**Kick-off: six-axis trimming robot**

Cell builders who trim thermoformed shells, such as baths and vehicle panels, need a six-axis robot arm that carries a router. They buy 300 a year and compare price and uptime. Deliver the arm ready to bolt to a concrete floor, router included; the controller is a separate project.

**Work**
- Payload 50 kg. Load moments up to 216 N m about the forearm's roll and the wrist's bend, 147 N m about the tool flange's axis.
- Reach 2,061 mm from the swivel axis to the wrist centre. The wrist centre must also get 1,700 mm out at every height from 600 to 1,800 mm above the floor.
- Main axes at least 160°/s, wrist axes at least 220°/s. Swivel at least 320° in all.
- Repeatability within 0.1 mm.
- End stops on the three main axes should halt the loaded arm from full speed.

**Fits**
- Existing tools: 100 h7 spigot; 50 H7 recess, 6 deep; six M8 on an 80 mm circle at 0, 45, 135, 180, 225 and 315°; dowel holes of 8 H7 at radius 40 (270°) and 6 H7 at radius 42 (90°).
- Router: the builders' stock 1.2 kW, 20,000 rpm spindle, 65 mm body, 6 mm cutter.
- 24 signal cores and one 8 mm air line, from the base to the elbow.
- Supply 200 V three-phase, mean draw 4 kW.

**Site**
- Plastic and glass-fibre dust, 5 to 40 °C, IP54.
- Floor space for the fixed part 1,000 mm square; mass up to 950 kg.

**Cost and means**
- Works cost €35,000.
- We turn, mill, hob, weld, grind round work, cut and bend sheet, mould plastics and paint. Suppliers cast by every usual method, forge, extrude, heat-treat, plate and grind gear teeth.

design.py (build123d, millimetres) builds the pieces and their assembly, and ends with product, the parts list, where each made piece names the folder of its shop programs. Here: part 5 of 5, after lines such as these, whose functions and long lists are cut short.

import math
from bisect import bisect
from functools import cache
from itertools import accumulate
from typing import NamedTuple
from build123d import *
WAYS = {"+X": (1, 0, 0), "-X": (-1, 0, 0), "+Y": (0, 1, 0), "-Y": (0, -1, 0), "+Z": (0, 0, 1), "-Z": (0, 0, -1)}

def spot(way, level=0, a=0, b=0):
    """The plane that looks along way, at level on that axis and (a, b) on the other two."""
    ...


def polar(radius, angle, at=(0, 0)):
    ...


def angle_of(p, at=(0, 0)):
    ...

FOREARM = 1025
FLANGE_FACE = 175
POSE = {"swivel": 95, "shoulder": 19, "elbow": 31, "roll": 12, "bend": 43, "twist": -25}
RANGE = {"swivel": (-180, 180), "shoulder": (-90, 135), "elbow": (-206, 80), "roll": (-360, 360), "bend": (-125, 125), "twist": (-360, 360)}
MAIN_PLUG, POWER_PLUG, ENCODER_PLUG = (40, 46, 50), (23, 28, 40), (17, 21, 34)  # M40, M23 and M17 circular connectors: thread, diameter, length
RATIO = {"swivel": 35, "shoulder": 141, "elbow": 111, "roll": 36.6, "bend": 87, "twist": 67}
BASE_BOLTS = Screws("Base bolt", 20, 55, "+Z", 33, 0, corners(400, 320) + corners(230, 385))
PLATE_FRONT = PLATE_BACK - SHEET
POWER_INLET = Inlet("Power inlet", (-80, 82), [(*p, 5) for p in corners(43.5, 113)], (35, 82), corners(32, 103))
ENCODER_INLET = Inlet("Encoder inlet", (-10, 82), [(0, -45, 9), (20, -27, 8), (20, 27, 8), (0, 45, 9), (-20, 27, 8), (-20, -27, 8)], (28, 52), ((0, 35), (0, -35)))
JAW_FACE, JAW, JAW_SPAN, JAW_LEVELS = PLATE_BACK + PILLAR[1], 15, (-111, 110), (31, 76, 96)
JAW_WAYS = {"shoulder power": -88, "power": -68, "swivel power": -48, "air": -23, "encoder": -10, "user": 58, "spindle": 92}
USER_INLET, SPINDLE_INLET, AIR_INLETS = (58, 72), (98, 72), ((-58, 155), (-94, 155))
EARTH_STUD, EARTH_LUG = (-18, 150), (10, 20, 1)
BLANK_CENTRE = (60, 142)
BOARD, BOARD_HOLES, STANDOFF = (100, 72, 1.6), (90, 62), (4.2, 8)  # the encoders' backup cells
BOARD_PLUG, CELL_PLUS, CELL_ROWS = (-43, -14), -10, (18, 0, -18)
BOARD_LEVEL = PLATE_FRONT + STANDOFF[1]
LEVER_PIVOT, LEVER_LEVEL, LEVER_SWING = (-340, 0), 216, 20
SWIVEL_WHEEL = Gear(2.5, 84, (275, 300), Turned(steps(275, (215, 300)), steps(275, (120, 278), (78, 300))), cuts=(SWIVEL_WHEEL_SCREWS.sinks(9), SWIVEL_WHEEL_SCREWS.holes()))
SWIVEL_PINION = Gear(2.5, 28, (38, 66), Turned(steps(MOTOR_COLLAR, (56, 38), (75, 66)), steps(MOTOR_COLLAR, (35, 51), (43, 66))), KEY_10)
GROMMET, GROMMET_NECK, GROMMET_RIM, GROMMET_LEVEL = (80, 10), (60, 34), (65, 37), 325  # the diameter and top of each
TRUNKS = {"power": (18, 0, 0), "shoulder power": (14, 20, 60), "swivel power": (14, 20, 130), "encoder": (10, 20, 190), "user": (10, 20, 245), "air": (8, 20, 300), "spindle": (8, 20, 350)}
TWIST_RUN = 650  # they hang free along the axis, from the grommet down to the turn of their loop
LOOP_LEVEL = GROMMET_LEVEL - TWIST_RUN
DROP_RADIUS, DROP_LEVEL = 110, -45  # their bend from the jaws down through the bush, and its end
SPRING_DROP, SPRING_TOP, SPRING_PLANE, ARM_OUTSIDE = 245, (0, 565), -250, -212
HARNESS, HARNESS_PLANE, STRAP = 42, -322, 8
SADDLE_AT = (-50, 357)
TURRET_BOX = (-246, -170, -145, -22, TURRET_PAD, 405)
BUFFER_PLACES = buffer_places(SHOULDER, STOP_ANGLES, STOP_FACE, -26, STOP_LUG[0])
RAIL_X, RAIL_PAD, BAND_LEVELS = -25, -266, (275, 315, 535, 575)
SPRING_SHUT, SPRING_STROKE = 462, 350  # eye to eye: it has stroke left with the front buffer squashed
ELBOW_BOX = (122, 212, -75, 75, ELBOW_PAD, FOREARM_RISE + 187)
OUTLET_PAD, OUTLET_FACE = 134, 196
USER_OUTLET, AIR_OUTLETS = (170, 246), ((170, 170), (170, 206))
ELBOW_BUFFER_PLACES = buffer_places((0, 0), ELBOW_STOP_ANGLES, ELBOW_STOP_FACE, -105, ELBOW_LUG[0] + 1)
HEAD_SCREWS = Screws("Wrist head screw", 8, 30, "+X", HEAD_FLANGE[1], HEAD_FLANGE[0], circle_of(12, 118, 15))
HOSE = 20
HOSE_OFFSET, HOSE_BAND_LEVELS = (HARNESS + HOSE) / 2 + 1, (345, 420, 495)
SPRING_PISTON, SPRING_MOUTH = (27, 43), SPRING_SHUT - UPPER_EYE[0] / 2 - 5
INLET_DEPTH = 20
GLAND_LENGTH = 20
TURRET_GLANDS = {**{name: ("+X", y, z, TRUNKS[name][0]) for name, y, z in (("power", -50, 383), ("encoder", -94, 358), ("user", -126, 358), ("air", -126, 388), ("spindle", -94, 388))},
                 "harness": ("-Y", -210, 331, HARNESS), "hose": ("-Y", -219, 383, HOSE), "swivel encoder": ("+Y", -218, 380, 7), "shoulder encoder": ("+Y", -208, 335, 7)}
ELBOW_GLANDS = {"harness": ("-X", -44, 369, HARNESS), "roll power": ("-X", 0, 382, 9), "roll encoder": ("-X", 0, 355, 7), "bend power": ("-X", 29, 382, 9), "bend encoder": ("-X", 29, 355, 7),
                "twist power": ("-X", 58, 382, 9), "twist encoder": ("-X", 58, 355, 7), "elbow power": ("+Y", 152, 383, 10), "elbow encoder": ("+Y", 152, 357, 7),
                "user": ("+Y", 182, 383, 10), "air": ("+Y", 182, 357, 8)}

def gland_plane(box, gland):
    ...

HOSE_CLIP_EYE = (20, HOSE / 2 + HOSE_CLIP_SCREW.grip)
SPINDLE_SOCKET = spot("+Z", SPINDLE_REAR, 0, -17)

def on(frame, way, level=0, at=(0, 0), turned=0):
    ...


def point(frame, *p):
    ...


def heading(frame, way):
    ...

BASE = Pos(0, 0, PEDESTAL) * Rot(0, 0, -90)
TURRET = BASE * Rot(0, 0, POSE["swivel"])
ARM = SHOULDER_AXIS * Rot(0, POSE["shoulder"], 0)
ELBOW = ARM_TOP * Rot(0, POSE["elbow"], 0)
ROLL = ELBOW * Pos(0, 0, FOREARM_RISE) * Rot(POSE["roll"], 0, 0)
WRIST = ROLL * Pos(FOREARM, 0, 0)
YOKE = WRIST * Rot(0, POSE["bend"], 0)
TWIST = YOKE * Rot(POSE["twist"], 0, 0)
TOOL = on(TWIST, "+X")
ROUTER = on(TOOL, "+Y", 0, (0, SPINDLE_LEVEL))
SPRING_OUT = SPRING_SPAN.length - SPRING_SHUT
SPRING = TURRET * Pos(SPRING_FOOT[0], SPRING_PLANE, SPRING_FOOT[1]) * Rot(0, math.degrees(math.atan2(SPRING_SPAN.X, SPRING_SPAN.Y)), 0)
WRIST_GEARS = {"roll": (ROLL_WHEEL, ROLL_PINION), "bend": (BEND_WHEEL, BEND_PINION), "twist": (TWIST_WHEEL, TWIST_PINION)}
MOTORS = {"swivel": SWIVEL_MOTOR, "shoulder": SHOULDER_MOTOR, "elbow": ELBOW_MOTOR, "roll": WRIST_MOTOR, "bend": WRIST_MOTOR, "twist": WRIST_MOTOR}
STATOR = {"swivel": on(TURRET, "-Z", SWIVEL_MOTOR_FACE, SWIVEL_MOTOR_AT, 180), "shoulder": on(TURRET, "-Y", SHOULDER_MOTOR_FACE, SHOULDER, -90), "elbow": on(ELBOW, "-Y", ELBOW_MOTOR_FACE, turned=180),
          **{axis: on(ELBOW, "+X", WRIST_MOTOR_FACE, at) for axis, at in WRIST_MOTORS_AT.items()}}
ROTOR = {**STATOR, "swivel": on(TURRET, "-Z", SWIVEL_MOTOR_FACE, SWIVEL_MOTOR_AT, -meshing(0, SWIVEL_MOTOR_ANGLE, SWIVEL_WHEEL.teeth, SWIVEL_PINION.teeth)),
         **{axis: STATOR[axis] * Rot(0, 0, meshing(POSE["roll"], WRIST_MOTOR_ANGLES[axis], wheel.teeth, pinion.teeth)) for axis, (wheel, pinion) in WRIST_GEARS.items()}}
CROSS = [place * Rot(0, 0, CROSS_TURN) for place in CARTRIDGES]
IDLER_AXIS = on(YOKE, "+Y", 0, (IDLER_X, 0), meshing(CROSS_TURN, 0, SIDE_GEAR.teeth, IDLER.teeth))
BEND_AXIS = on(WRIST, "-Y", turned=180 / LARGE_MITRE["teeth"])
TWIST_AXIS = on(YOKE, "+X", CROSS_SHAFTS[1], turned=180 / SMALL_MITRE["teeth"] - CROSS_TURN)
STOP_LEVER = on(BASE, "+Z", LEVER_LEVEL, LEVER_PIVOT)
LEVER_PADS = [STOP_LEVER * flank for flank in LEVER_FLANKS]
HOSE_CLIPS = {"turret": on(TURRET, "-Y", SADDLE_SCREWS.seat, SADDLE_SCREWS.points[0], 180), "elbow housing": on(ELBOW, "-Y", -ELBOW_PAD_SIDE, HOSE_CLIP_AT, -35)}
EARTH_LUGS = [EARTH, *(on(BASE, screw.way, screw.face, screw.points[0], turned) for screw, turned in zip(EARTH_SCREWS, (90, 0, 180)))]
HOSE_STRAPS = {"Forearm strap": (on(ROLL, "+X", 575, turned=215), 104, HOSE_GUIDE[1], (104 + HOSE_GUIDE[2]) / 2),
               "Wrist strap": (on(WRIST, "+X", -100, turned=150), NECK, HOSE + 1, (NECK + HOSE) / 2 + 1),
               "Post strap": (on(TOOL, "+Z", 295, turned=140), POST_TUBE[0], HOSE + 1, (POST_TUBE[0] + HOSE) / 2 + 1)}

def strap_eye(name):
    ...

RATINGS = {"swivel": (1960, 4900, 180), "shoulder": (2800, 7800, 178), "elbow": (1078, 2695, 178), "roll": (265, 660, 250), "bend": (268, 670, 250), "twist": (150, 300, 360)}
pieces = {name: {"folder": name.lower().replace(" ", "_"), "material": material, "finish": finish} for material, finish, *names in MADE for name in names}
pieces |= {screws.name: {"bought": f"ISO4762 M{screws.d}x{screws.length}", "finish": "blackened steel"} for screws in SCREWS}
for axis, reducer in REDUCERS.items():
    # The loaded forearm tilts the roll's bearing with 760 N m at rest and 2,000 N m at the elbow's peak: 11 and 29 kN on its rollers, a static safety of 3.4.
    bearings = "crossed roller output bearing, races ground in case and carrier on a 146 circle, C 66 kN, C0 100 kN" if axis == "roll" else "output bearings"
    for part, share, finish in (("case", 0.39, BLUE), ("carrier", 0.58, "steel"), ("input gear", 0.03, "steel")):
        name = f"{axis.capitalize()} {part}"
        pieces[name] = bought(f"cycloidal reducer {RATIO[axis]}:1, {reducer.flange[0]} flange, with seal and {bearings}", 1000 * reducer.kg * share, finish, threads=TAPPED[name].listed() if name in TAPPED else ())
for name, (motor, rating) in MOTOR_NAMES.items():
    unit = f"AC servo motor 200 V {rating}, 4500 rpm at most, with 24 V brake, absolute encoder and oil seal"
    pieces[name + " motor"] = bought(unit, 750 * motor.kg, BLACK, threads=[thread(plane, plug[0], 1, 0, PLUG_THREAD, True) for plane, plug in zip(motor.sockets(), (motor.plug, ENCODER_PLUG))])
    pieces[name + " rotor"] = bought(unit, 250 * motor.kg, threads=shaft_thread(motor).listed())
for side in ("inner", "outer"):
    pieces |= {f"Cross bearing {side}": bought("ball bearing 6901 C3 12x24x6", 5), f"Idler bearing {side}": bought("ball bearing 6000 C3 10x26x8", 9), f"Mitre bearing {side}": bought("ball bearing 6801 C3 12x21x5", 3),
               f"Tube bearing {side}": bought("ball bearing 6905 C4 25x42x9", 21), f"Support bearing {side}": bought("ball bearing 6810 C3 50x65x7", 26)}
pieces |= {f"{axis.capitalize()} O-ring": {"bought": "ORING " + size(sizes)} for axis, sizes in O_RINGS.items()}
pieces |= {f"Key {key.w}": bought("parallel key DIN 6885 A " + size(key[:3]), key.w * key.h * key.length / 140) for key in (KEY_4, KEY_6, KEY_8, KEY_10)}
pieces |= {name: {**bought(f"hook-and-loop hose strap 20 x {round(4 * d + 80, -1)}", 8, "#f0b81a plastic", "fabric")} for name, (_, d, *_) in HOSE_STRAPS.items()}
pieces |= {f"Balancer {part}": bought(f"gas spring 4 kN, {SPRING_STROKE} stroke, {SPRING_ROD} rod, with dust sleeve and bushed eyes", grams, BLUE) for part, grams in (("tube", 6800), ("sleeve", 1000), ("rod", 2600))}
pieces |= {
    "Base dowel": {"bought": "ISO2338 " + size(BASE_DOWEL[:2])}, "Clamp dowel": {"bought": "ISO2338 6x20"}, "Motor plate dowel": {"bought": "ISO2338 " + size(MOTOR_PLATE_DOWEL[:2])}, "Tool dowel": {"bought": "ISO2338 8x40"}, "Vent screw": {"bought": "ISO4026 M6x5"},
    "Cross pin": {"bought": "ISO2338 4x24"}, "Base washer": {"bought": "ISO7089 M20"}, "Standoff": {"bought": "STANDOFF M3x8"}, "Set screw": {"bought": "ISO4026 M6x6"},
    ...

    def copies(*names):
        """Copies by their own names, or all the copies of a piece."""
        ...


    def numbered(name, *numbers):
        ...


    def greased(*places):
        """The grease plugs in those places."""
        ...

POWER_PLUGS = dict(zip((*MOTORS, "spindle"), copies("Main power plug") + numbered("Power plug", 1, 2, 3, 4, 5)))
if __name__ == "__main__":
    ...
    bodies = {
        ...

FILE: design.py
        "turret": copies("Turret", "Stop dog", "Cable grommet", "Grommet bracket", "Grommet bracket spacer", "Grommet bracket screw", "Grommet band", "Harness cover", "Harness cover screw",
                         "Swivel case", "Swivel top screw", "Swivel case screw", "Tube seal", "Swivel motor", "Swivel motor screw", "Shoulder case", "Shoulder case screw", "Shoulder seal",
                         "Shoulder motor", "Shoulder motor screw", "Motor guard", "Guard screw", "Buffer", "Turret box", "Turret box screw", "Harness bracket", "Bracket screw", "Saddle", "Saddle screw",
                         "Hose clip-1", "Hose clip screw-1", "Lower spring pin", "Lower spring cap", "Cap screw-1", *greased("turret"), "Main power plug", *numbered("Encoder plug", 1, 2)),
        "lower arm": copies("Lower arm", "Stop post", "Elbow post", "Shoulder carrier", "Shoulder O-ring", "Shoulder arm screw", "Elbow carrier", "Elbow O-ring", "Elbow arm screw", "Arm cap", "Rail spacer", "Harness rail", "Rail screw",
                            "Shoulder load plate", "Elbow load plate", "Arm dowel", "Harness band", "Hose band", "Upper spring pin", "Upper spring cap", "Cap screw-2", *greased("arm")),
        "elbow housing": copies("Elbow housing", "Elbow case", "Elbow case screw", "Elbow seal", "Elbow motor", "Elbow motor screw", "Elbow box", "Elbow box screw", "Outlet bracket", "Outlet bracket screw",
                                "Round socket-2", "Socket nut-2", "Socket cap-2", *numbered("Air fitting", 3, 4), *numbered("Air fitting nut", 3, 4), *numbered("Air plug", 3, 4),
                                "Relief valve", "Motor plate", "Motor plate dowel", "Motor plate diamond pin", "Motor plate screw", "Wrist motor", "Wrist motor screw",
                                "Roll case", "Roll case screw", "Elbow buffer", "Hose clip-2", "Hose clip screw-2", *greased("elbow"), *numbered("Power plug", 1, 2, 3, 4), *numbered("Encoder plug", 3, 4, 5, 6)),
        "forearm": copies("Forearm", "Roll carrier", "Roll O-ring", "Forearm screw", "Wrist head", "Wrist head screw", "Window cap", "Neck seal", "Support seal", "Tube bearing outer-2", "Support bearing outer", "Bend carrier",
                          "Bend O-ring", "Bend carrier screw", *greased("head"), "Forearm seal", "Forearm strap", "Hose guide", "Wrist strap"),
        "yoke": copies("Yoke", "Bend case", "Bend case screw", "Cover O-ring", "Round cover", "Round cover screw", "Cartridge", "Cartridge screw", "Cross bearing outer", "Support bearing inner", "Idler pin",
                       "Cartridge shim", "Cartridge O-ring", "Idler bearing inner", "Idler spacer", "Side gasket", "Side cover", "Side cover screw", "Twist case", "Twist case screw", *greased("cover", "side", "twist")),
        "tool": copies("Tool flange", "Twist carrier", "Twist O-ring", "Flange screw", "Tool dowel", "Tool plate", "Post flange", "Post tube", "Post foot", "Tool screw", "Spindle clamp", "Post screw", "Clamp screw",
                       "Vent screw", "Post flange screw", "Clamp dowel", "Spindle", POWER_PLUGS["spindle"], "Post strap"),
        "cutter": copies("Spindle shaft", "Collet", "Collet nut", "Cutter"),
        "balancer tube": copies("Balancer tube"), "balancer rod": copies("Balancer rod", "Balancer sleeve"),
        "swivel wheel": copies("Swivel input gear", "Swivel wheel", "Swivel wheel screw"),
        "swivel rotor": copies("Swivel rotor", "Key 10-1", "Swivel pinion", "Swivel pinion washer", "Swivel pinion screw"),
        "shoulder rotor": copies("Shoulder rotor", "Key 10-2", "Shoulder input gear", "Shoulder gear screw"),
        "elbow rotor": copies("Elbow rotor", "Key 8", "Elbow input gear", "Elbow gear screw"),
        **{f"{axis} rotor": copies(f"Wrist rotor-{k}", f"Key 6-{k}", f"{axis.capitalize()} pinion", f"Pinion washer-{k}", f"{axis.capitalize()} pinion screw") for k, axis in enumerate(WRIST_GEARS, 1)},
        "roll wheel": copies("Roll input gear", "Roll wheel", "Roll wheel screw", "Tube bearing outer-1"),
        "bend tube": copies("Bend tube", "Rear bend tube", "Bend wheel", "Wheel spacer", "Low key-1", "Low key-2", *numbered("Tube bearing inner", 1, 2), "Needle bearing", "Needle seal", "Steady bearing",
                            "Mitre bearing outer", "Large mitre gear-1", "Large shim-1", "Set screw-1"),
        "bend input": copies("Bend input shaft", "Bend input gear", "Low key-3", "Key 4-2", "Large mitre gear-2", "Large shim-2", "Set screw-2", "End washer-2", "Bend input screw"),
        "twist shaft": copies("Twist shaft", "Twist wheel", "Key 4-1", "Shim pack", "Rear thrust washer", "Mitre bearing inner", "End washer-1", "Twist shaft screw", "Small mitre gear-1", "Small shim-1", "Cross pin-1"),
        **{f"cross shaft {k}": copies(f"Cross shaft-{k}", f"Side gear-{k}", f"Small mitre gear-{k + 1}", f"Small shim-{k + 1}", *numbered("Cross pin", 2 * k, 2 * k + 1),
                                      *numbered("Cross bearing inner", 2 * k - 1, 2 * k)) for k in (1, 2)},
        "idler": copies("Idler", "Idler bearing outer"),
        "twist input": copies("Twist input shaft", "Twist input gear", "Key 4-3", "Small mitre gear-4", "Small shim-4", "Cross pin-6", "End washer-3", "Twist input screw"),
    }

    def joined(how, host, *names):
        return [[copy, *copies(host), how] for copy in copies(*names)]

    # Every screw has thread locker, which also seals the holes that go through; the machined joints round grease have liquid gasket
    # Pressed bearing rings have retaining compound beside their fit; lip seals and sealing caps are drawn without their maker's oversize
    joins = [
        # MIG fillet welds
        *(join for k in range(1, 5) for join in joined("weld", f"Pedestal wall-{k}", "Pedestal foot", "Pedestal top", f"Pedestal wall-{k % 4 + 1}", *numbered("Pedestal gusset", (2 * k + 2) % 8 + 1, (2 * k + 2) % 8 + 2))),
        *joined("weld", "Pedestal foot", "Pedestal gusset"), *joined("weld", "Post tube", "Post flange", "Post foot"),
        *joined("press", "Pedestal top", "Base dowel", "Base diamond pin"), *joined("press", "Base", "Cable tube", "Lever pin"), *joined("press", "Connector plate", "Standoff", "Earth stud"),
        *joined("press", "Turret", "Tube seal", "Shoulder seal", "Lower spring pin", "Stop dog", "Cable grommet"), *joined("press", "Lower arm", "Arm cap", "Upper spring pin", "Stop post", "Elbow post"),
        *joined("press", "Elbow housing", "Elbow seal", "Motor plate dowel", "Motor plate diamond pin"), *joined("press", "Spindle clamp", "Clamp dowel"),
        *joined("snap", "Cable tube", "Tube mouth"), *joined("press", "Shoulder carrier", "Arm dowel-1"), *joined("press", "Elbow carrier", "Arm dowel-2"), *joined("press", "Forearm", "Forearm seal"),
        *joined("press", "Rear bend tube", "Needle bearing-1", "Needle seal-1", "Tube bearing inner-1"),
        *joined("press", "Bend tube", "Rear bend tube", "Steady bearing", "Needle seal-2", "Tube bearing inner-2"),
        *joined("glue", "Bend tube", "Mitre bearing outer"),  # retaining compound: the ring slides in with its shaft, and must not creep
        *joined("press", "Wrist head", "Tube bearing outer-2", "Support bearing outer", "Window cap", "Neck seal", "Support seal"), *joined("press", "Support bearing inner", "Cartridge O-ring-1"),
        *joined("press", "Twist shaft", "Mitre bearing inner", "Cross pin-1"), *joined("press", "Twist input shaft", "Cross pin-6"),
        *(join for k in (1, 2) for join in joined("press", f"Cross shaft-{k}", *numbered("Cross bearing inner", 2 * k - 1, 2 * k), *numbered("Cross pin", 2 * k, 2 * k + 1))),
        *joined("press", "Idler pin", "Yoke"), *joined("press", "Idler", "Idler bearing outer"), *joined("press", "Tool plate", "Tool dowel"),
        *joined("clamp", "Grommet band", "Cable grommet", "Grommet bracket"), *joined("crimp", "Balancer rod", "Balancer sleeve"),
        *joined("clamp", "Spindle clamp", "Spindle"), *joined("clamp", "Collet", "Cutter"), *joined("tie", "Harness rail", "Harness band", "Hose band"),
        *joined("tie", "Forearm", "Forearm strap"), *joined("tie", "Hose guide", "Forearm strap"), *joined("tie", "Wrist head", "Wrist strap"), *joined("tie", "Post tube", "Post strap"),
    ]

    def hinge(name, parent, child, frame, way, level=0, **more):
        return {"name": name, "type": "hinge", "on": parent, "moves": child, "at": point(on(frame, way, level), 0, 0, 0), "axis": heading(frame, way), **more}

    AXES = [("swivel", "base", "turret", TURRET, "+Z", 238), ("shoulder", "turret", "lower arm", ARM, "+Y", -64), ("elbow", "lower arm", "elbow housing", ELBOW, "+Y", -94),
            ("roll", "elbow housing", "forearm", ROLL, "+X", 278), ("bend", "forearm", "yoke", YOKE, "+Y", 0), ("twist", "yoke", "tool", TWIST, "+X", 152)]
    # The bend input runs in the reducer's carrier, on the forearm; its angle is counted from the yoke, on the same axis
    GEARING = [("swivel wheel", "turret", TURRET, "+Z", 260), ("swivel rotor", "turret", ROTOR["swivel"], "-Z", -60), ("shoulder rotor", "turret", ROTOR["shoulder"], "-Z", -60),
               ("elbow rotor", "elbow housing", ROTOR["elbow"], "-Z", -60), *((f"{axis} rotor", "elbow housing", ROTOR[axis], "+Z", -60) for axis in WRIST_GEARS),
               ("roll wheel", "elbow housing", ROLL, "+X", 245), ("bend tube", "forearm", WRIST, "+X", -60), ("twist shaft", "forearm", WRIST, "+X", -40), ("bend input", "yoke", WRIST, "+Y", -85),
               ("cross shaft 1", "yoke", CROSS[0], "+Z", 49), ("idler", "yoke", IDLER_AXIS, "+Z", 80), ("cross shaft 2", "yoke", CROSS[1], "+Z", 49), ("twist input", "tool", YOKE, "+X", 135)]
    joints = [
        *(hinge(name, *rest, range=[end - POSE[name] for end in RANGE[name]]) for name, *rest in AXES),
        hinge("spindle", "tool", "cutter", ROUTER, "+Z"),
        *(hinge(name, parent, name, *rest) for name, parent, *rest in GEARING),
        hinge("stop lever", "base", "stop lever", STOP_LEVER, "+Z", 10, range=[-LEVER_SWING, LEVER_SWING]),
        hinge("balancer foot", "turret", "balancer tube", SPRING, "+Y"),
        {"name": "balancer rod", "type": "slide", "on": "balancer tube", "moves": "balancer rod", "at": point(SPRING, 0, 0, SPRING_MOUTH - 15), "axis": heading(SPRING, "+Z"),
         "range": [-SPRING_OUT, SPRING_STROKE - SPRING_OUT]},
    ]

    def couple(follows, drive, ratio, follower, driver, **more):
        return {"follows": follows, "drive": drive, "ratio": ratio, "between": copies(follower, driver), **more}

    # The wrist is a differential: the bend and twist motors also turn with the roll, and the twist motor with the bend, which the controller makes up for.
    # Each couple gives the share of its own axis alone
    couples = [
        *(couple(follows, axis, side * RATIO[axis], f"{axis.capitalize()} input gear", f"{axis.capitalize()} carrier", unit=True) for axis, follows, side in (
            ("swivel", "swivel wheel", 1), ("shoulder", "shoulder rotor", 1), ("elbow", "elbow rotor", -1), ("roll", "roll wheel", -1), ("bend", "bend input", 1), ("twist", "twist input", -1))),
        couple("swivel rotor", "swivel wheel", -SWIVEL_WHEEL.teeth / SWIVEL_PINION.teeth, "Swivel pinion", "Swivel wheel"),
        *(couple(f"{axis} rotor", drive, -wheel.teeth / pinion.teeth, f"{axis.capitalize()} pinion", f"{axis.capitalize()} wheel")
          for drive, (axis, (wheel, pinion)) in zip(("roll wheel", "bend tube", "twist shaft"), WRIST_GEARS.items())),
        couple("bend tube", "bend input", -1 - 1 / RATIO["bend"], "Large mitre gear-1", "Large mitre gear-2"),
        couple("cross shaft 2", "twist input", -1 + 1 / RATIO["twist"], "Small mitre gear-3", "Small mitre gear-4"),
        couple("idler", "cross shaft 2", -1, "Idler", "Side gear-2"),
        couple("cross shaft 1", "idler", -1, "Side gear-1", "Idler"),
        couple("twist shaft", "cross shaft 1", 1, "Small mitre gear-1", "Small mitre gear-2"),
    ]

    def put(frame, way, travel, *names):
        """A step for each name, or for each tuple of names that go in together."""
        return [{"put": copies(*name) if isinstance(name, tuple) else copies(name), "from": heading(frame, way), "travel": travel} for name in names]

    def put_round(frame, name, *moves):
        return {"put": copies(name), "path": [heading(frame, move) for move in moves]}

    def put_aside(frame, screws, lift, out):
        """Screws that come in from the side, over their holes."""
        return [put_round(frame, f"{screws.name}-{k}", tuple(Vector(WAYS[screws.way]) * lift), tuple(spot(screws.way, 0, *at).origin.normalized() * out)) for k, at in enumerate(screws.points, 1)]

    def group(name, first, *rest):
        return {"group": name, "steps": [{"put": copies(*first) if isinstance(first, tuple) else copies(first)}, *rest]}

    def reducer_parts(axis):
        return f"{axis} case", f"{axis} carrier", f"{axis} input gear"

    def bearing(name, k=1):
        return f"{name} bearing inner-{k}", f"{name} bearing outer-{k}"

    def motor_with_pinion(axis, motor, key, washer):
        name = axis.capitalize()
        return [group(axis + " motor", motor, *put(ROTOR[axis], "+X", 110, key), *put(ROTOR[axis], "+Z", 120, name + " pinion", washer, name + " pinion screw")), *put(ROTOR[axis], "-Z", 450, f"@{axis} motor")]

    def cartridge_group(k):
        """Each bearing is pressed on by its inner ring, with the shaft's other end on the anvil; the cartridge slides on between the two."""
        place = CROSS[k - 1]
        return group(f"cartridge {k}", f"Cross shaft-{k}", *put(place, "+Z", 40, bearing("Cross", 2 * k)), *put(place, "-Z", 60, f"Cartridge-{k}", bearing("Cross", 2 * k - 1)),
                     *put(place, "+Z", 90, f"Small shim-{k + 1}", f"Side gear-{k}"),
                     *put(place, "-Z", 40, f"Cartridge shim-{k}", *numbered("Cartridge O-ring", 2 * k, 2 * k - 1), f"Small mitre gear-{k + 1}"), *put(place, "+X", 60, *numbered("Cross pin", 2 * k, 2 * k + 1)))

    # The gas spring goes on empty and is charged in place; cables are drawn in before the connector plate goes on and the clamps and ties are shut
    order = [
        {"put": copies("Pedestal foot")},
        *put(BASE, "+Z", 600, *numbered("Pedestal wall", 1, 2, 3, 4), "Pedestal gusset", "Pedestal top", "Base dowel", "Base diamond pin", "Loop bush", "Loop bush washer", "Loop bush screw"),
        group("turret", "Turret", *put(TURRET, "-Z", 150, "Cable grommet", "Tube seal", "Stop dog"), *put(TURRET, "-Y", 120, "Lower spring pin"),
              *put(TURRET, "+Z", 30, "Grommet bracket spacer"), *put(TURRET, "-Y", 200, "Grommet bracket"), *put(TURRET, "+Z", 40, "Grommet bracket screw"), put_round(TURRET, "Grommet band", (0, 0, 18), (0, -200, 0))),
        group("swivel", reducer_parts("Swivel"), *put(TURRET, "+Z", 500, "Swivel wheel", "Swivel wheel screw", "@turret", "Swivel top screw", greased("turret")[:1]), *put(TURRET, "-Z", 120, "Swivel case screw")),
        group("stop lever", "Stop lever", *(step for k, place in enumerate(LEVER_PADS, 1) for step in put(place, "+Z", 40, f"Lever pad-{k}", tuple(numbered("Lever pad screw", 2 * k - 1, 2 * k))))),
        group("base", "Base", *put(BASE, "+Y", 60, "Drain plug"), *put(BASE, "-X", 160, "Earth lug-2", "Earth screw-1"), *put(BASE, "+Z", 30, "Earth lug-3", "Earth screw-2"),
              *put(BASE, "+Z", 250, "Cable tube", "@stop lever", "Lever pin", "Swivel O-ring", "Base washer", "@swivel"), *put(BASE, "-Z", 250, "Swivel carrier screw", "Tube mouth")),
        *put(BASE, "+Z", 70, "@base"), *put_aside(BASE, BASE_BOLTS, 62, 300), *put(BASE, "+Z", 30, "Earth lug-4", "Earth screw-3"),
        *put(TURRET, "+Z", 120, "Turret box", "Turret box screw", "Harness bracket", "Bracket screw"),
        *(step for k, place in enumerate(BUFFER_PLACES, 1) for step in put(TURRET * place, "+Z", 30, f"Buffer-{k}")),
        *put(TURRET, "+Y", 220, "Shoulder seal", greased("turret")[1:]),
        group("shoulder reducer", ("Shoulder carrier", "Shoulder case"), *put(TURRET, "-Y", 40, "Arm dowel-1")),
        *put(TURRET, "-Y", 350, "@shoulder reducer", "Shoulder case screw"),
        # The input gears of shoulder and elbow go on their motors at the bench, and enter their seals cone first, from the dry side.
        group("shoulder motor", ("Shoulder motor", "Shoulder rotor"), *put(ROTOR["shoulder"], "+X", 110, "Key 10-2"), *put(ROTOR["shoulder"], "+Z", 120, "Shoulder input gear", "Shoulder gear screw")),
        *put(TURRET, "+Y", 300, "@shoulder motor", "Shoulder motor screw", "Motor guard", "Guard screw"),
        *motor_with_pinion("swivel", ("Swivel motor", "Swivel rotor"), "Key 10-1", "Swivel pinion washer"),
        *put(TURRET, "+Z", 400, "Swivel motor screw"),
        group("lower arm", "Lower arm", *put(ARM, "+Y", 150, "Arm cap", "Stop post", "Elbow post"), *put(ARM, "-Y", 120, "Upper spring pin", greased("arm"))),
        *put(ARM, "-Y", 350, "Shoulder O-ring", "@lower arm", "Shoulder load plate", "Shoulder arm screw", ("Balancer tube", "Balancer sleeve", "Balancer rod"),
             ("Lower spring cap", "Upper spring cap"), ("Cap screw-1", "Cap screw-2"), "Rail spacer", "Harness rail", "Rail screw"),
        group("elbow motor", ("Elbow motor", "Elbow rotor"), *put(ROTOR["elbow"], "+X", 110, "Key 8"), *put(ROTOR["elbow"], "+Z", 120, "Elbow input gear", "Elbow gear screw")),
        group("elbow reducer", ("Elbow carrier", "Elbow case"), *put(ELBOW, "-Y", 40, "Arm dowel-2")),
        group("elbow", "Elbow housing", *put(ELBOW, "+Y", 200, "Elbow seal", greased("elbow")[:-1], "Relief valve"), *put(ELBOW, "-Y", 60, greased("elbow")[-1]), *put(ELBOW, "-X", 280, "Motor plate dowel", "Motor plate diamond pin"),
              *(step for k, place in enumerate(ELBOW_BUFFER_PLACES, 1) for step in put(ELBOW * place, "+Z", 30, f"Elbow buffer-{k}")),
              *put(ELBOW, "-Y", 200, "@elbow reducer", "Elbow case screw"), *put(ELBOW, "+Y", 280, "@elbow motor", "Elbow motor screw"), *put(ELBOW, "-Y", 120, "Elbow O-ring")),
        *put(ARM, "+Y", 400, "@elbow"), *put(ARM, "-Y", 220, "Elbow load plate", "Elbow arm screw"),
        group("sealed forearm", "Forearm", *put(ROLL, "-X", 40, "Forearm seal")),
        group("forearm", reducer_parts("Roll"), *put(ROLL, "+X", 60, "Roll O-ring", "@sealed forearm"), *put(ROLL, "-X", 150, "Forearm screw", "Roll wheel", "Roll wheel screw")),
        # The pressed tube is straightened to 0.05 on its two bearing seats; keyways are taped to pass the seals.
        group("bend tube", "Bend tube", *put(ROLL, "-X", 60, "Steady bearing", "Rear bend tube", "Needle seal-1", "Needle bearing-1"),
              *put(ROLL, "+X", 50, "Needle seal-2", "Neck seal", bearing("Tube", 2), "Large shim-1"), *put(ROLL, "+Y", 30, "Low key-2")),
        group("wrist head", "Wrist head", *put(ROLL, "+X", 1000, "@bend tube"), put_round(ROLL, "Large mitre gear-1", (31, 0, 0), (0, -130, 0)), *put(ROLL, "+Z", 90, "Set screw-1", greased("head"))),
        *put(ROLL, "+X", 900, "@forearm", "Roll case screw", "@wrist head"), *put_aside(ROLL, HEAD_SCREWS, 36, 120),
        # A draw bolt through the tube pulls the rear bearing on, so that no force passes through the balls.
        *put(ROLL, "-X", 320, bearing("Tube", 1), "Wheel spacer"), put_round(ROLL, "Low key-1", (0, 8, 0), (-320, 0, 0)), *put(ROLL, "-X", 320, "Bend wheel"),
        group("twist shaft", "Twist shaft", *put(ROLL, "+X", 50, bearing("Mitre"), "Small shim-1", "Small mitre gear-1"), *put(ROLL, "+Y", 50, "Cross pin-1")),
        *put(ROLL, "+X", 1000, "@twist shaft", "Window cap"), *put(ROLL, "-X", 300, "Rear thrust washer", "Shim pack"),
        put_round(ROLL, "Key 4-1", (0, 8, 0), (-300, 0, 0)), *put(ROLL, "-X", 300, "Twist wheel", "End washer-1", "Twist shaft screw", "Motor plate", "Motor plate screw"),
        *(step for k, axis in enumerate(WRIST_GEARS, 1) for step in motor_with_pinion(axis, (f"Wrist motor-{k}", f"Wrist rotor-{k}"), f"Key 6-{k}", f"Pinion washer-{k}")),
        *put(ELBOW, "-X", 260, "Wrist motor screw"), *put(ELBOW, "+Z", 90, "Elbow box", "Elbow box screw"), *put(ELBOW, "+Y", 90, "Outlet bracket", "Outlet bracket screw"),
        *put(ELBOW, "+X", 60, ("Round socket-2", *numbered("Air fitting", 3, 4)), ("Socket cap-2", *numbered("Air plug", 3, 4))), *put(ELBOW, "-X", 60, ("Socket nut-2", *numbered("Air fitting nut", 3, 4))),
        *put(YOKE, "+Y", 60, bearing("Support"), "Support seal"), *put(YOKE, "+X", 200, "Yoke"),
        group("bend input", "Bend input shaft", *put(BEND_AXIS, "-Z", 50, "Large shim-2"), *put(BEND_AXIS, "+X", 30, ("Low key-3", "Key 4-2")),
              *put(BEND_AXIS, "-Z", 50, "Large mitre gear-2"), *put(BEND_AXIS, "-Y", 40, "Set screw-2")),
        group("bend reducer", reducer_parts("Bend"), *put(YOKE, "+Y", 80, "Bend O-ring", "@bend input"), *put(YOKE, "-Y", 30, "End washer-2", "Bend input screw")),
        *put(YOKE, "-Y", 130, "@bend reducer", "Bend carrier screw", "Bend case screw", "Cover O-ring", "Round cover", "Round cover screw", greased("cover", "twist")),
        cartridge_group(1), cartridge_group(2), group("idler", "Idler", *put(YOKE, "-Y", 30, bearing("Idler"))),
        *put(YOKE, "+Y", 110, "Idler pin", "@cartridge 1", "@cartridge 2", "Cartridge screw", "@idler", "Idler spacer", "Side gasket", "Side cover", "Side cover screw", greased("side")),
        group("twist input", "Twist input shaft", *put(TWIST_AXIS, "-Z", 40, "Small mitre gear-4"), *put(TWIST_AXIS, "+Z", 50, "Small shim-4"), *put(TWIST_AXIS, "+X", 50, ("Cross pin-6", "Key 4-3"))),
        group("twist reducer", reducer_parts("Twist"), *put(YOKE, "-X", 60, "@twist input"), *put(YOKE, "+X", 30, "End washer-3", "Twist input screw")),
        group("clamp", "Spindle clamp", *put(TOOL, "-Z", 30, "Clamp dowel")), group("tool plate", "Tool plate", *put(TOOL, "-Z", 50, "Tool dowel")),
        group("post", "Post flange", *put(TOOL, "+Z", 30, "Post tube", "Post foot", "@clamp"), *put(TOOL, "-Z", 220, "Post screw")),

        *put(TOOL, "+Z", 100, "@twist reducer", "Twist case screw", "Twist O-ring", "Tool flange", "Flange screw", "Vent screw", "@tool plate", "Tool screw", "@post"), *put(TOOL, "+Z", 300, "Post flange screw"),
        *put(ROUTER, "+Z", 280, ("Spindle", "Spindle shaft"), POWER_PLUGS["spindle"]), *put(TOOL, "-X", 70, "Clamp screw"), *put(ROUTER, "-Z", 40, "Collet", "Collet nut", "Cutter"),
        group("connector plate", "Connector plate", *put(BASE, "-X", 60, "Standoff", "Earth stud", ("Power inlet", "Encoder inlet", "Blanking cover"), ("Power inlet screw", "Encoder inlet screw", "Blanking cover screw"),
                                                         ("Round socket-1", "Spindle inlet", *numbered("Air fitting", 1, 2)), *numbered("Air plug", 1, 2), "Socket cap-1"),
              *put(BASE, "+X", 40, "Socket nut-1", "Spindle inlet nut", *numbered("Air fitting nut", 1, 2), "Earth lug-1", "Earth nut", "Backup board", "Board screw", "Clamp pillar"),
              *put(BASE, "-X", 40, "Pillar screw"), *put(BASE, "+X", 40, "Lower jaw", "Lower jaw washer", "Lower jaw screw"), *put(BASE, "+Z", 50, "Upper jaw", "Upper jaw washer", "Upper jaw screw")),
        *put(BASE, "-X", 140, "Connector gasket", "@connector plate", "Connector plate screw"),
        *(step for k, (axis, motor) in enumerate(MOTORS.items(), 1) for step in put(STATOR[axis] * motor.sockets()[0].location, "+Z", 25, (POWER_PLUGS[axis], f"Encoder plug-{k}"))),
        *put(TURRET, "-Y", 60, "Saddle", "Saddle screw", "Hose clip-1", "Hose clip screw-1"), *put(ELBOW, "-Y", 60, "Hose clip-2", "Hose clip screw-2"),
        *put(TURRET, "-Y", 80, "Harness cover"), *put(TURRET, "+Z", 30, "Harness cover screw"), *put(strap_eye("Forearm strap"), "+X", 40, "Hose guide"),
        {"put": copies("Harness band", "Hose band", *HOSE_STRAPS), "in_place": "tied"},
    ]

    FRAMES = {"base": BASE, "turret": TURRET, "lower arm": ARM, "elbow housing": ELBOW, "forearm": ROLL, "yoke": YOKE, "tool": TOOL}

    def via(body, p, way):
        return [body, point(FRAMES[body], *p), list(Vector(heading(FRAMES[body], way)).normalized())]

    def leaving(body, place, level):
        return [body, point(place, 0, 0, level), heading(place, "+Z")]

    def entering(body, place, level):
        return [body, point(place, 0, 0, level), heading(place, "-Z")]

    def gland(body, name, end=leaving):
        box, glands = (TURRET_BOX, TURRET_GLANDS) if body == "turret" else (ELBOW_BOX, ELBOW_GLANDS)
        return end(body, FRAMES[body] * gland_plane(box, glands[name]).location, GLAND_LENGTH)

    def cable(d, *through, finish="black rubber"):
        return {"d": d, "finish": finish, "through": list(through)}

    def plugged(body, axis, k):
        """The end of a lead in a motor's power plug (0) or encoder plug (1)."""
        return entering(body, STATOR[axis] * MOTORS[axis].sockets()[k].location, (MOTORS[axis].plug, ENCODER_PLUG)[k][2])

    def bow(end, arm, way, sweep):
        """Places and headings along an upright arc that arrives at end along way; arm leads from its centre to that end."""
        rise = Vector(WAYS[way]) * arm.length
        return [(end + arm * (u - 1) + rise * v, tuple(rise * u - arm * v)) for u, v in (polar(1, a) for a in range(-sweep, 1, 45))]

    def trunk(name, inlet, neck, lane, *beyond):
        """From its inlet through the jaws, down through the bush, round the loop, and up the axis through the cable tube and the grommet's clamp to the turret."""
        d, radius, angle = TRUNKS[name]
        start, held = Vector(PLATE_FRONT + INLET_DEPTH, *inlet), Vector(JAW_FACE, JAW_WAYS[name], JAW_LEVELS[1])
        free, foot = held + Vector(JAW, 0, 0), Vector(*polar(radius, angle), LOOP_LEVEL)
        below = ((start, "+X"), ((start + held) / 2, tuple(held - start - Vector(42, 0, 0))), (held, "+X"), (free, "+X"),
                 *bow(Vector(*neck, DROP_LEVEL), Vector(polar(DROP_RADIUS, angle_of(neck, tuple(free)))), "-Z", 45), *bow(foot, (foot - Vector(*lane, LOOP_LEVEL)) / 2, "+Z", 180),
                 ((*polar(radius, angle + POSE["swivel"] / 4), LOOP_LEVEL + TWIST_RUN / 4), "+Z"))
        kind = "polyurethane robot air tube" if name == "air" else f"PUR robot torsion cable, {name}"
        return cable(d, *(via("base", *p) for p in below), *(via("turret", (*polar(radius, angle), GROMMET_LEVEL + z), "+Z") for z in (0, GROMMET_RIM[1])), *(via("turret", *p) for p in beyond),
                     gland("turret", name, entering) if name in TURRET_GLANDS else plugged("turret", name.split()[0], 0)) | {"bought": kind + ", rated for +-360 degrees a metre"}

    def lugged(k, way):
        return ["base", point(EARTH_LUGS[k], 0, -EARTH_LUG[1], 3), heading(EARTH_LUGS[k], way)]

    def earth_lead(*through):
        return cable(4, *through, finish="#7fb52a plastic")

    def motor_lead(body, axis, kind, *middle):
        name = f"{axis} {kind}"
        return cable((TURRET_GLANDS | ELBOW_GLANDS)[name][3], gland(body, name), *(via(body, *p) for p in middle), plugged(body, axis, ("power", "encoder").index(kind)))

    def clipped(body, way):
        return [body, point(HOSE_CLIPS[body], 0, *HOSE_CLIP_EYE), heading(HOSE_CLIPS[body], way)]

    def strapped(body, name):
        return leaving(body, strap_eye(name), 0)

    # The controller's cabinet has the mains breaker, a fuse for each rail, and in each amplifier the motor's overload trip.
    # Its two-channel stop circuit opens two contactors ahead of the amplifiers and drops the brakes. The supply rails:
    #   200 V three-phase from six amplifiers, by the power inlet. Swivel and shoulder, 24 A (70 A for 3 s), have a cable of 4 mm2 each, straight to the motor, and a module of 4 x 40 A for phases and earth.
    #   The power trunk and the harness carry the elbow's 13 A (35 A) on 2.5 mm2 and each wrist motor's 6 A (17 A) on 1 mm2: twelve of the inlet's 16 A poles.
    #   Protective earth, 6 mm2, from the inlet's frame to the connector plate's stud and to the base's own screw, and from the base's foot to the pedestal, each on a toothed lug;
    #   from the frame too, by the trunk and the harness, to the earth bars of both junction boxes and on to each motor.
    #   24 V, 4 A from the brake unit, by the same cables and power plugs: one output for each brake and a common return, seven more of those poles.
    #   5 V, 1.2 A and six serial lines from the encoder card, by the encoder inlet, the encoder trunk and each encoder plug.
    #   3.6 V, under 1 mA from the backup board's three cells, by the encoder inlet: two encoders each, behind a blocking diode and 100 ohms; 0.22 F bridge 25 minutes of a cell change.
    #   220 V three-phase, 5 A from the spindle's inverter, by the spindle inlet, the spindle trunk and the hose, with an earth core to the spindle's body; the stop circuit cuts it too.
    #   24 user conductors and air run from the round socket and an air fitting through both junction boxes to the outlets on the elbow housing.
    # The air line is one unbroken tube, drawn as cables and inside the harness; the second fitting at each end is a plugged spare
    # The trunks are held only in the jaws and the grommet, and are not tied together; their run along the axis takes the swivel's twist, and their loop feeds what it draws.
    # The harness is a conduit of loose leads, none over 10 mm; it passes 15 mm under the gas spring at the rear buffer, and swings free from the saddle to the first band.
    # Above their last bands, harness and hose lie loose on the rail: with the forearm folded back they lift off it and follow the housing round the arm's rear edge.
    # The spindle's hose slides in the forearm's guide, so its loop feeds the roll: it has 1,064 mm from the elbow's clip to the wrist strap, and half a turn takes 960.
    # It has slack for half a turn of twist each way too, and the controller's limits are set so while it is fitted.
    cables = [
        trunk("power", (-78, 78), (-43, 3), (-205, -51), ((-13, -7, 402), (-0.75, -0.4, 1)), ((-47, -25, 423), (-1, -0.55, 0.15)), ((-100, -47, 404), (-1.1, -0.3, -1.1))),
        trunk("shoulder power", (-89, 95), (-74, -28), (-214, 5), ((28, 62, 423), (0.3, 1, 0.25)), ((42, 161, 361), (0.55, 0.55, -0.95)), ((100, 188, 338), (1, 0.25, 0.25))),
        trunk("swivel power", (-70, 60), (-61, 14), (-215, 31), ((-57, 16, 422), (-1, 0.05, 0.3)), ((-200, 30, 440), (-1, 0.3, 0.7)), ((-275, 98, 526), (0.1, 0.55, 1))),
        trunk("encoder", ENCODER_INLET.at, (-57, 37), (-189, 24), ((-47, -26, 407), (-1, -0.75, 0.35))), trunk("user", USER_INLET, (-81, 13), (-181, -17), ((-31, -49, 409), (-0.8, -0.95, 0.4))),
        trunk("air", AIR_INLETS[0], (-85, 3), (-237, -30), ((-7, -42, 401), (-0.7, -1, 0.6))), trunk("spindle", SPINDLE_INLET, (-80, 24), (-227, 7), ((-19, -27, 406), (-1, -0.55, 0.3))),
        cable(4, via("base", (BOARD_LEVEL + BOARD[2] + 1, BLANK_CENTRE[0] + BOARD_PLUG[0], BLANK_CENTRE[1] + BOARD_PLUG[1]), "+X"), via("base", (-330, 3, 114), (0, -1, -1)), via("base", (PLATE_FRONT + INLET_DEPTH, -10, 100), "-X")),
        earth_lead(lugged(0, "-Y"), via("base", (-352, -43, 123), "+X"), via("base", (-335, -60, 119), "-Y"), via("base", (PLATE_FRONT + INLET_DEPTH, POWER_INLET.at[0], 116), "-X")),
        earth_lead(lugged(1, "-Y"), via("base", (-275, 50, 150), "-X"), via("base", (-300, -55, 158), "-Y"), via("base", (-312, -105, 100), "-Z"), via("base", (PLATE_FRONT + INLET_DEPTH, -88, 48), "-X")),
        earth_lead(lugged(2, "-Y"), lugged(3, "+Y")),
        cable(HARNESS, gland("turret", "harness"), via("turret", (-162, -281, 340), (1, -0.9, 0.2)), via("turret", (SADDLE_AT[0], HARNESS_PLANE, SADDLE_AT[1]), "+X"),
              via("lower arm", (-5, HARNESS_PLANE, -50), (0.15, 0, 1)), *(via("lower arm", (RAIL_X, HARNESS_PLANE, z), "+Z") for z in (BAND_LEVELS[0], BAND_LEVELS[-1])), via("lower arm", (RAIL_X + 5, -318, 870), (0.1, 0.1, 1)),
              via("elbow housing", (-68, -255, 165), (-0.05, 0.55, 0.85)), via("elbow housing", (-25, -110, 325), (0.6, 0.6, 0.5)), gland("elbow housing", "harness", entering), finish="#7d6e62 plastic"),
        cable(HOSE, gland("turret", "hose"), via("turret", (-201, -286, 340), (0.7, -1, -0.65)), clipped("turret", "-X"), via("lower arm", (HOSE_OFFSET, HARNESS_PLANE, -55), (0.15, 0, 1)),
              *(via("lower arm", (RAIL_X + HOSE_OFFSET, HARNESS_PLANE, z), "+Z") for z in HOSE_BAND_LEVELS), via("lower arm", (RAIL_X + HOSE_OFFSET + 25, HARNESS_PLANE, 860), (0.2, 0.1, 1)),
              via("elbow housing", (-15, -195, 280), (0.35, 0.55, 0.9)), via("elbow housing", (70, -125, 350), (1, 0.4, 0.05)), clipped("elbow housing", "+X"),
              via("elbow housing", (227, -151, 243), (0.8, -0.45, -0.85)), via("elbow housing", (348, -124, 183), (0.95, 0.6, -0.35)),
              strapped("forearm", "Forearm strap"), via("forearm", (713, -129, -146), (1, -0.45, -0.5)), via("forearm", (830, -144, -129), (0.8, 0.25, 0.75)), via("forearm", (878, -59, 11), (1, 0.75, 0.7)), strapped("forearm", "Wrist strap"),
              via("forearm", (FOREARM, -28, 74), (1, 0.25, 0.5)), via("yoke", (105, 0, 160), (1, 0, 0.2)), strapped("tool", "Post strap"), via("tool", (-10, 190, 345), (0, 1, 0.2)), entering("tool", ROUTER * SPINDLE_SOCKET.location, POWER_PLUG[2])),
        motor_lead("turret", "swivel", "encoder", ((-295, 70, 500), (-0.1, 0.3, 1))),
        motor_lead("turret", "shoulder", "encoder", ((-210, 175, 335), "+Y"), ((-110, 256, 335), "+X"), ((70, 250, 340), "+X")),
        motor_lead("elbow housing", "elbow", "power", ((90, 140, 378), (-1, 0.1, -0.1)), ((-60, 140, 335), (-1, 0, -0.6)), ((-165, 145, 120), "-Z")),
        motor_lead("elbow housing", "elbow", "encoder", ((100, 128, 354), (-1, 0.1, -0.1)), ((-40, 155, 315), (-1, 0.2, -0.7)), ((-140, 180, 110), "-Z")),
        motor_lead("elbow housing", "roll", "power", ((-70, -10, 350), (-1, -0.1, -0.4)), ((-175, -42, 260), "-Z")),
        motor_lead("elbow housing", "roll", "encoder", ((-50, -20, 325), (-1, -0.3, -0.5)), ((-155, -75, 245), "-Z")),
        motor_lead("elbow housing", "bend", "power", ((-110, 50, 368), (-1, 0.15, -0.1))), motor_lead("elbow housing", "bend", "encoder", ((-105, 22, 345), (-1, 0, -0.1))),
        motor_lead("elbow housing", "twist", "power", ((-80, 75, 375), (-1, 0.2, -0.2)), ((-190, 80, 240), "-Z")),
        motor_lead("elbow housing", "twist", "encoder", ((-80, 46, 335), (-1, 0, -0.2)), ((-185, 42, 235), "-Z")),
        cable(10, gland("elbow housing", "user"), via("elbow housing", (115, 165, 305), (-0.2, 0.2, -1)), via("elbow housing", (OUTLET_FACE - INLET_DEPTH, *USER_OUTLET), "+X")),
        cable(8, gland("elbow housing", "air"), via("elbow housing", (100, 182, 280), (-0.3, 0.1, -1)), via("elbow housing", (OUTLET_FACE - INLET_DEPTH, *AIR_OUTLETS[0]), "+X")),
    ]

    MOTOR_PARTS = {**{axis: copies(f"{axis.capitalize()} motor", f"{axis.capitalize()} rotor") for axis in ("swivel", "shoulder", "elbow")},
                   **{axis: [f"Wrist motor-{k}", f"Wrist rotor-{k}"] for k, axis in enumerate(WRIST_GEARS, 1)}}
    COUPLED = {"bend": {"with": "roll"}, "twist": {"with": "bend"}}  # the twist motor turns with the roll too

    product = {
        "name": "Six-axis trimming robot",
        "yearly": 300,
        "pieces": pieces,
        "bodies": bodies,
        "joins": joins,
        "joints": joints,
        # The three main axes meet their buffers 1 to 2 degrees beyond their ranges; the wrist is limited by the controller alone.
        # The stops hold the drives' peak torques and a run-in at teaching speed; after a crash at full speed their parts are renewed.
        "stops": [{"joint": "stop lever", "at": side * LEVER_SWING, "between": [f"Lever pad-{k}", "Base-1"]} for k, side in ((1, 1), (2, -1))],
        "loops": [{"between": ["balancer rod", "lower arm"], "at": point(ARM, SPRING_TOP[0], SPRING_PLANE, SPRING_TOP[1]), "axis": heading(ARM, "+Y")}],
        "couples": couples,
        "followers": [{"joint": "stop lever", "between": ["Stop lever-1", "Stop dog-1"], "pushed": True}],
        "drives": [*({"joint": axis, "by": MOTOR_PARTS[axis], "rated": rated, "peak": peak, "speed": speed, "brake": True, **COUPLED.get(axis, {})} for axis, (rated, peak, speed) in RATINGS.items()),
                   {"joint": "spindle", "by": copies("Spindle", "Spindle shaft"), "rated": 0.57, "peak": 0.85, "speed": 120000, "brake": False}],
        "tools": [{"on": "Tool flange-1", "at": point(TOOL, 0, 0, FLANGE_FACE), "payload_kg": 50}],
        "carries": [{"on": ["Tool flange-1"], "newtons": 490}],
        "cables": cables,
        "order": order,
        "show": [
            {"move": {"swivel": -32, "shoulder": -14, "elbow": -4, "roll": -12, "bend": 20, "twist": -90, "spindle": 720}, "seconds": 1.2},
            {"move": {"swivel": -28, "shoulder": 14, "elbow": -22, "bend": 10, "twist": -180, "spindle": 2160}, "seconds": 0.9},
            {"move": {"swivel": -5, "shoulder": 6, "elbow": -8, "bend": 4, "twist": -157, "spindle": 3600}, "seconds": 1, "steady": True},
            {"move": {"swivel": 18, "shoulder": 14, "elbow": -22, "bend": 10, "twist": -134, "spindle": 5040}, "seconds": 1, "steady": True},
            {"move": {"swivel": 26, "shoulder": -4, "elbow": 6, "roll": 30, "bend": 20, "twist": 180, "spindle": 6480}, "seconds": 1.4},
            {"move": {"swivel": 0, "shoulder": 0, "elbow": 0, "roll": 0, "bend": 0, "twist": 0, "spindle": 7200}, "seconds": 1},
        ],
        "stands": False,
        "mounted": ["Pedestal foot-1"],
        "spec": {"grams": 850000, "volts": 200, "watts": 4000, "ip": 54, "mates": [["Tool flange-1", "PCD 80"]],
                 "loads": [{"joint": axis, "newton_metres": moment} for axis, moment in (("roll", 216), ("bend", 216), ("twist", 147))]},
    }
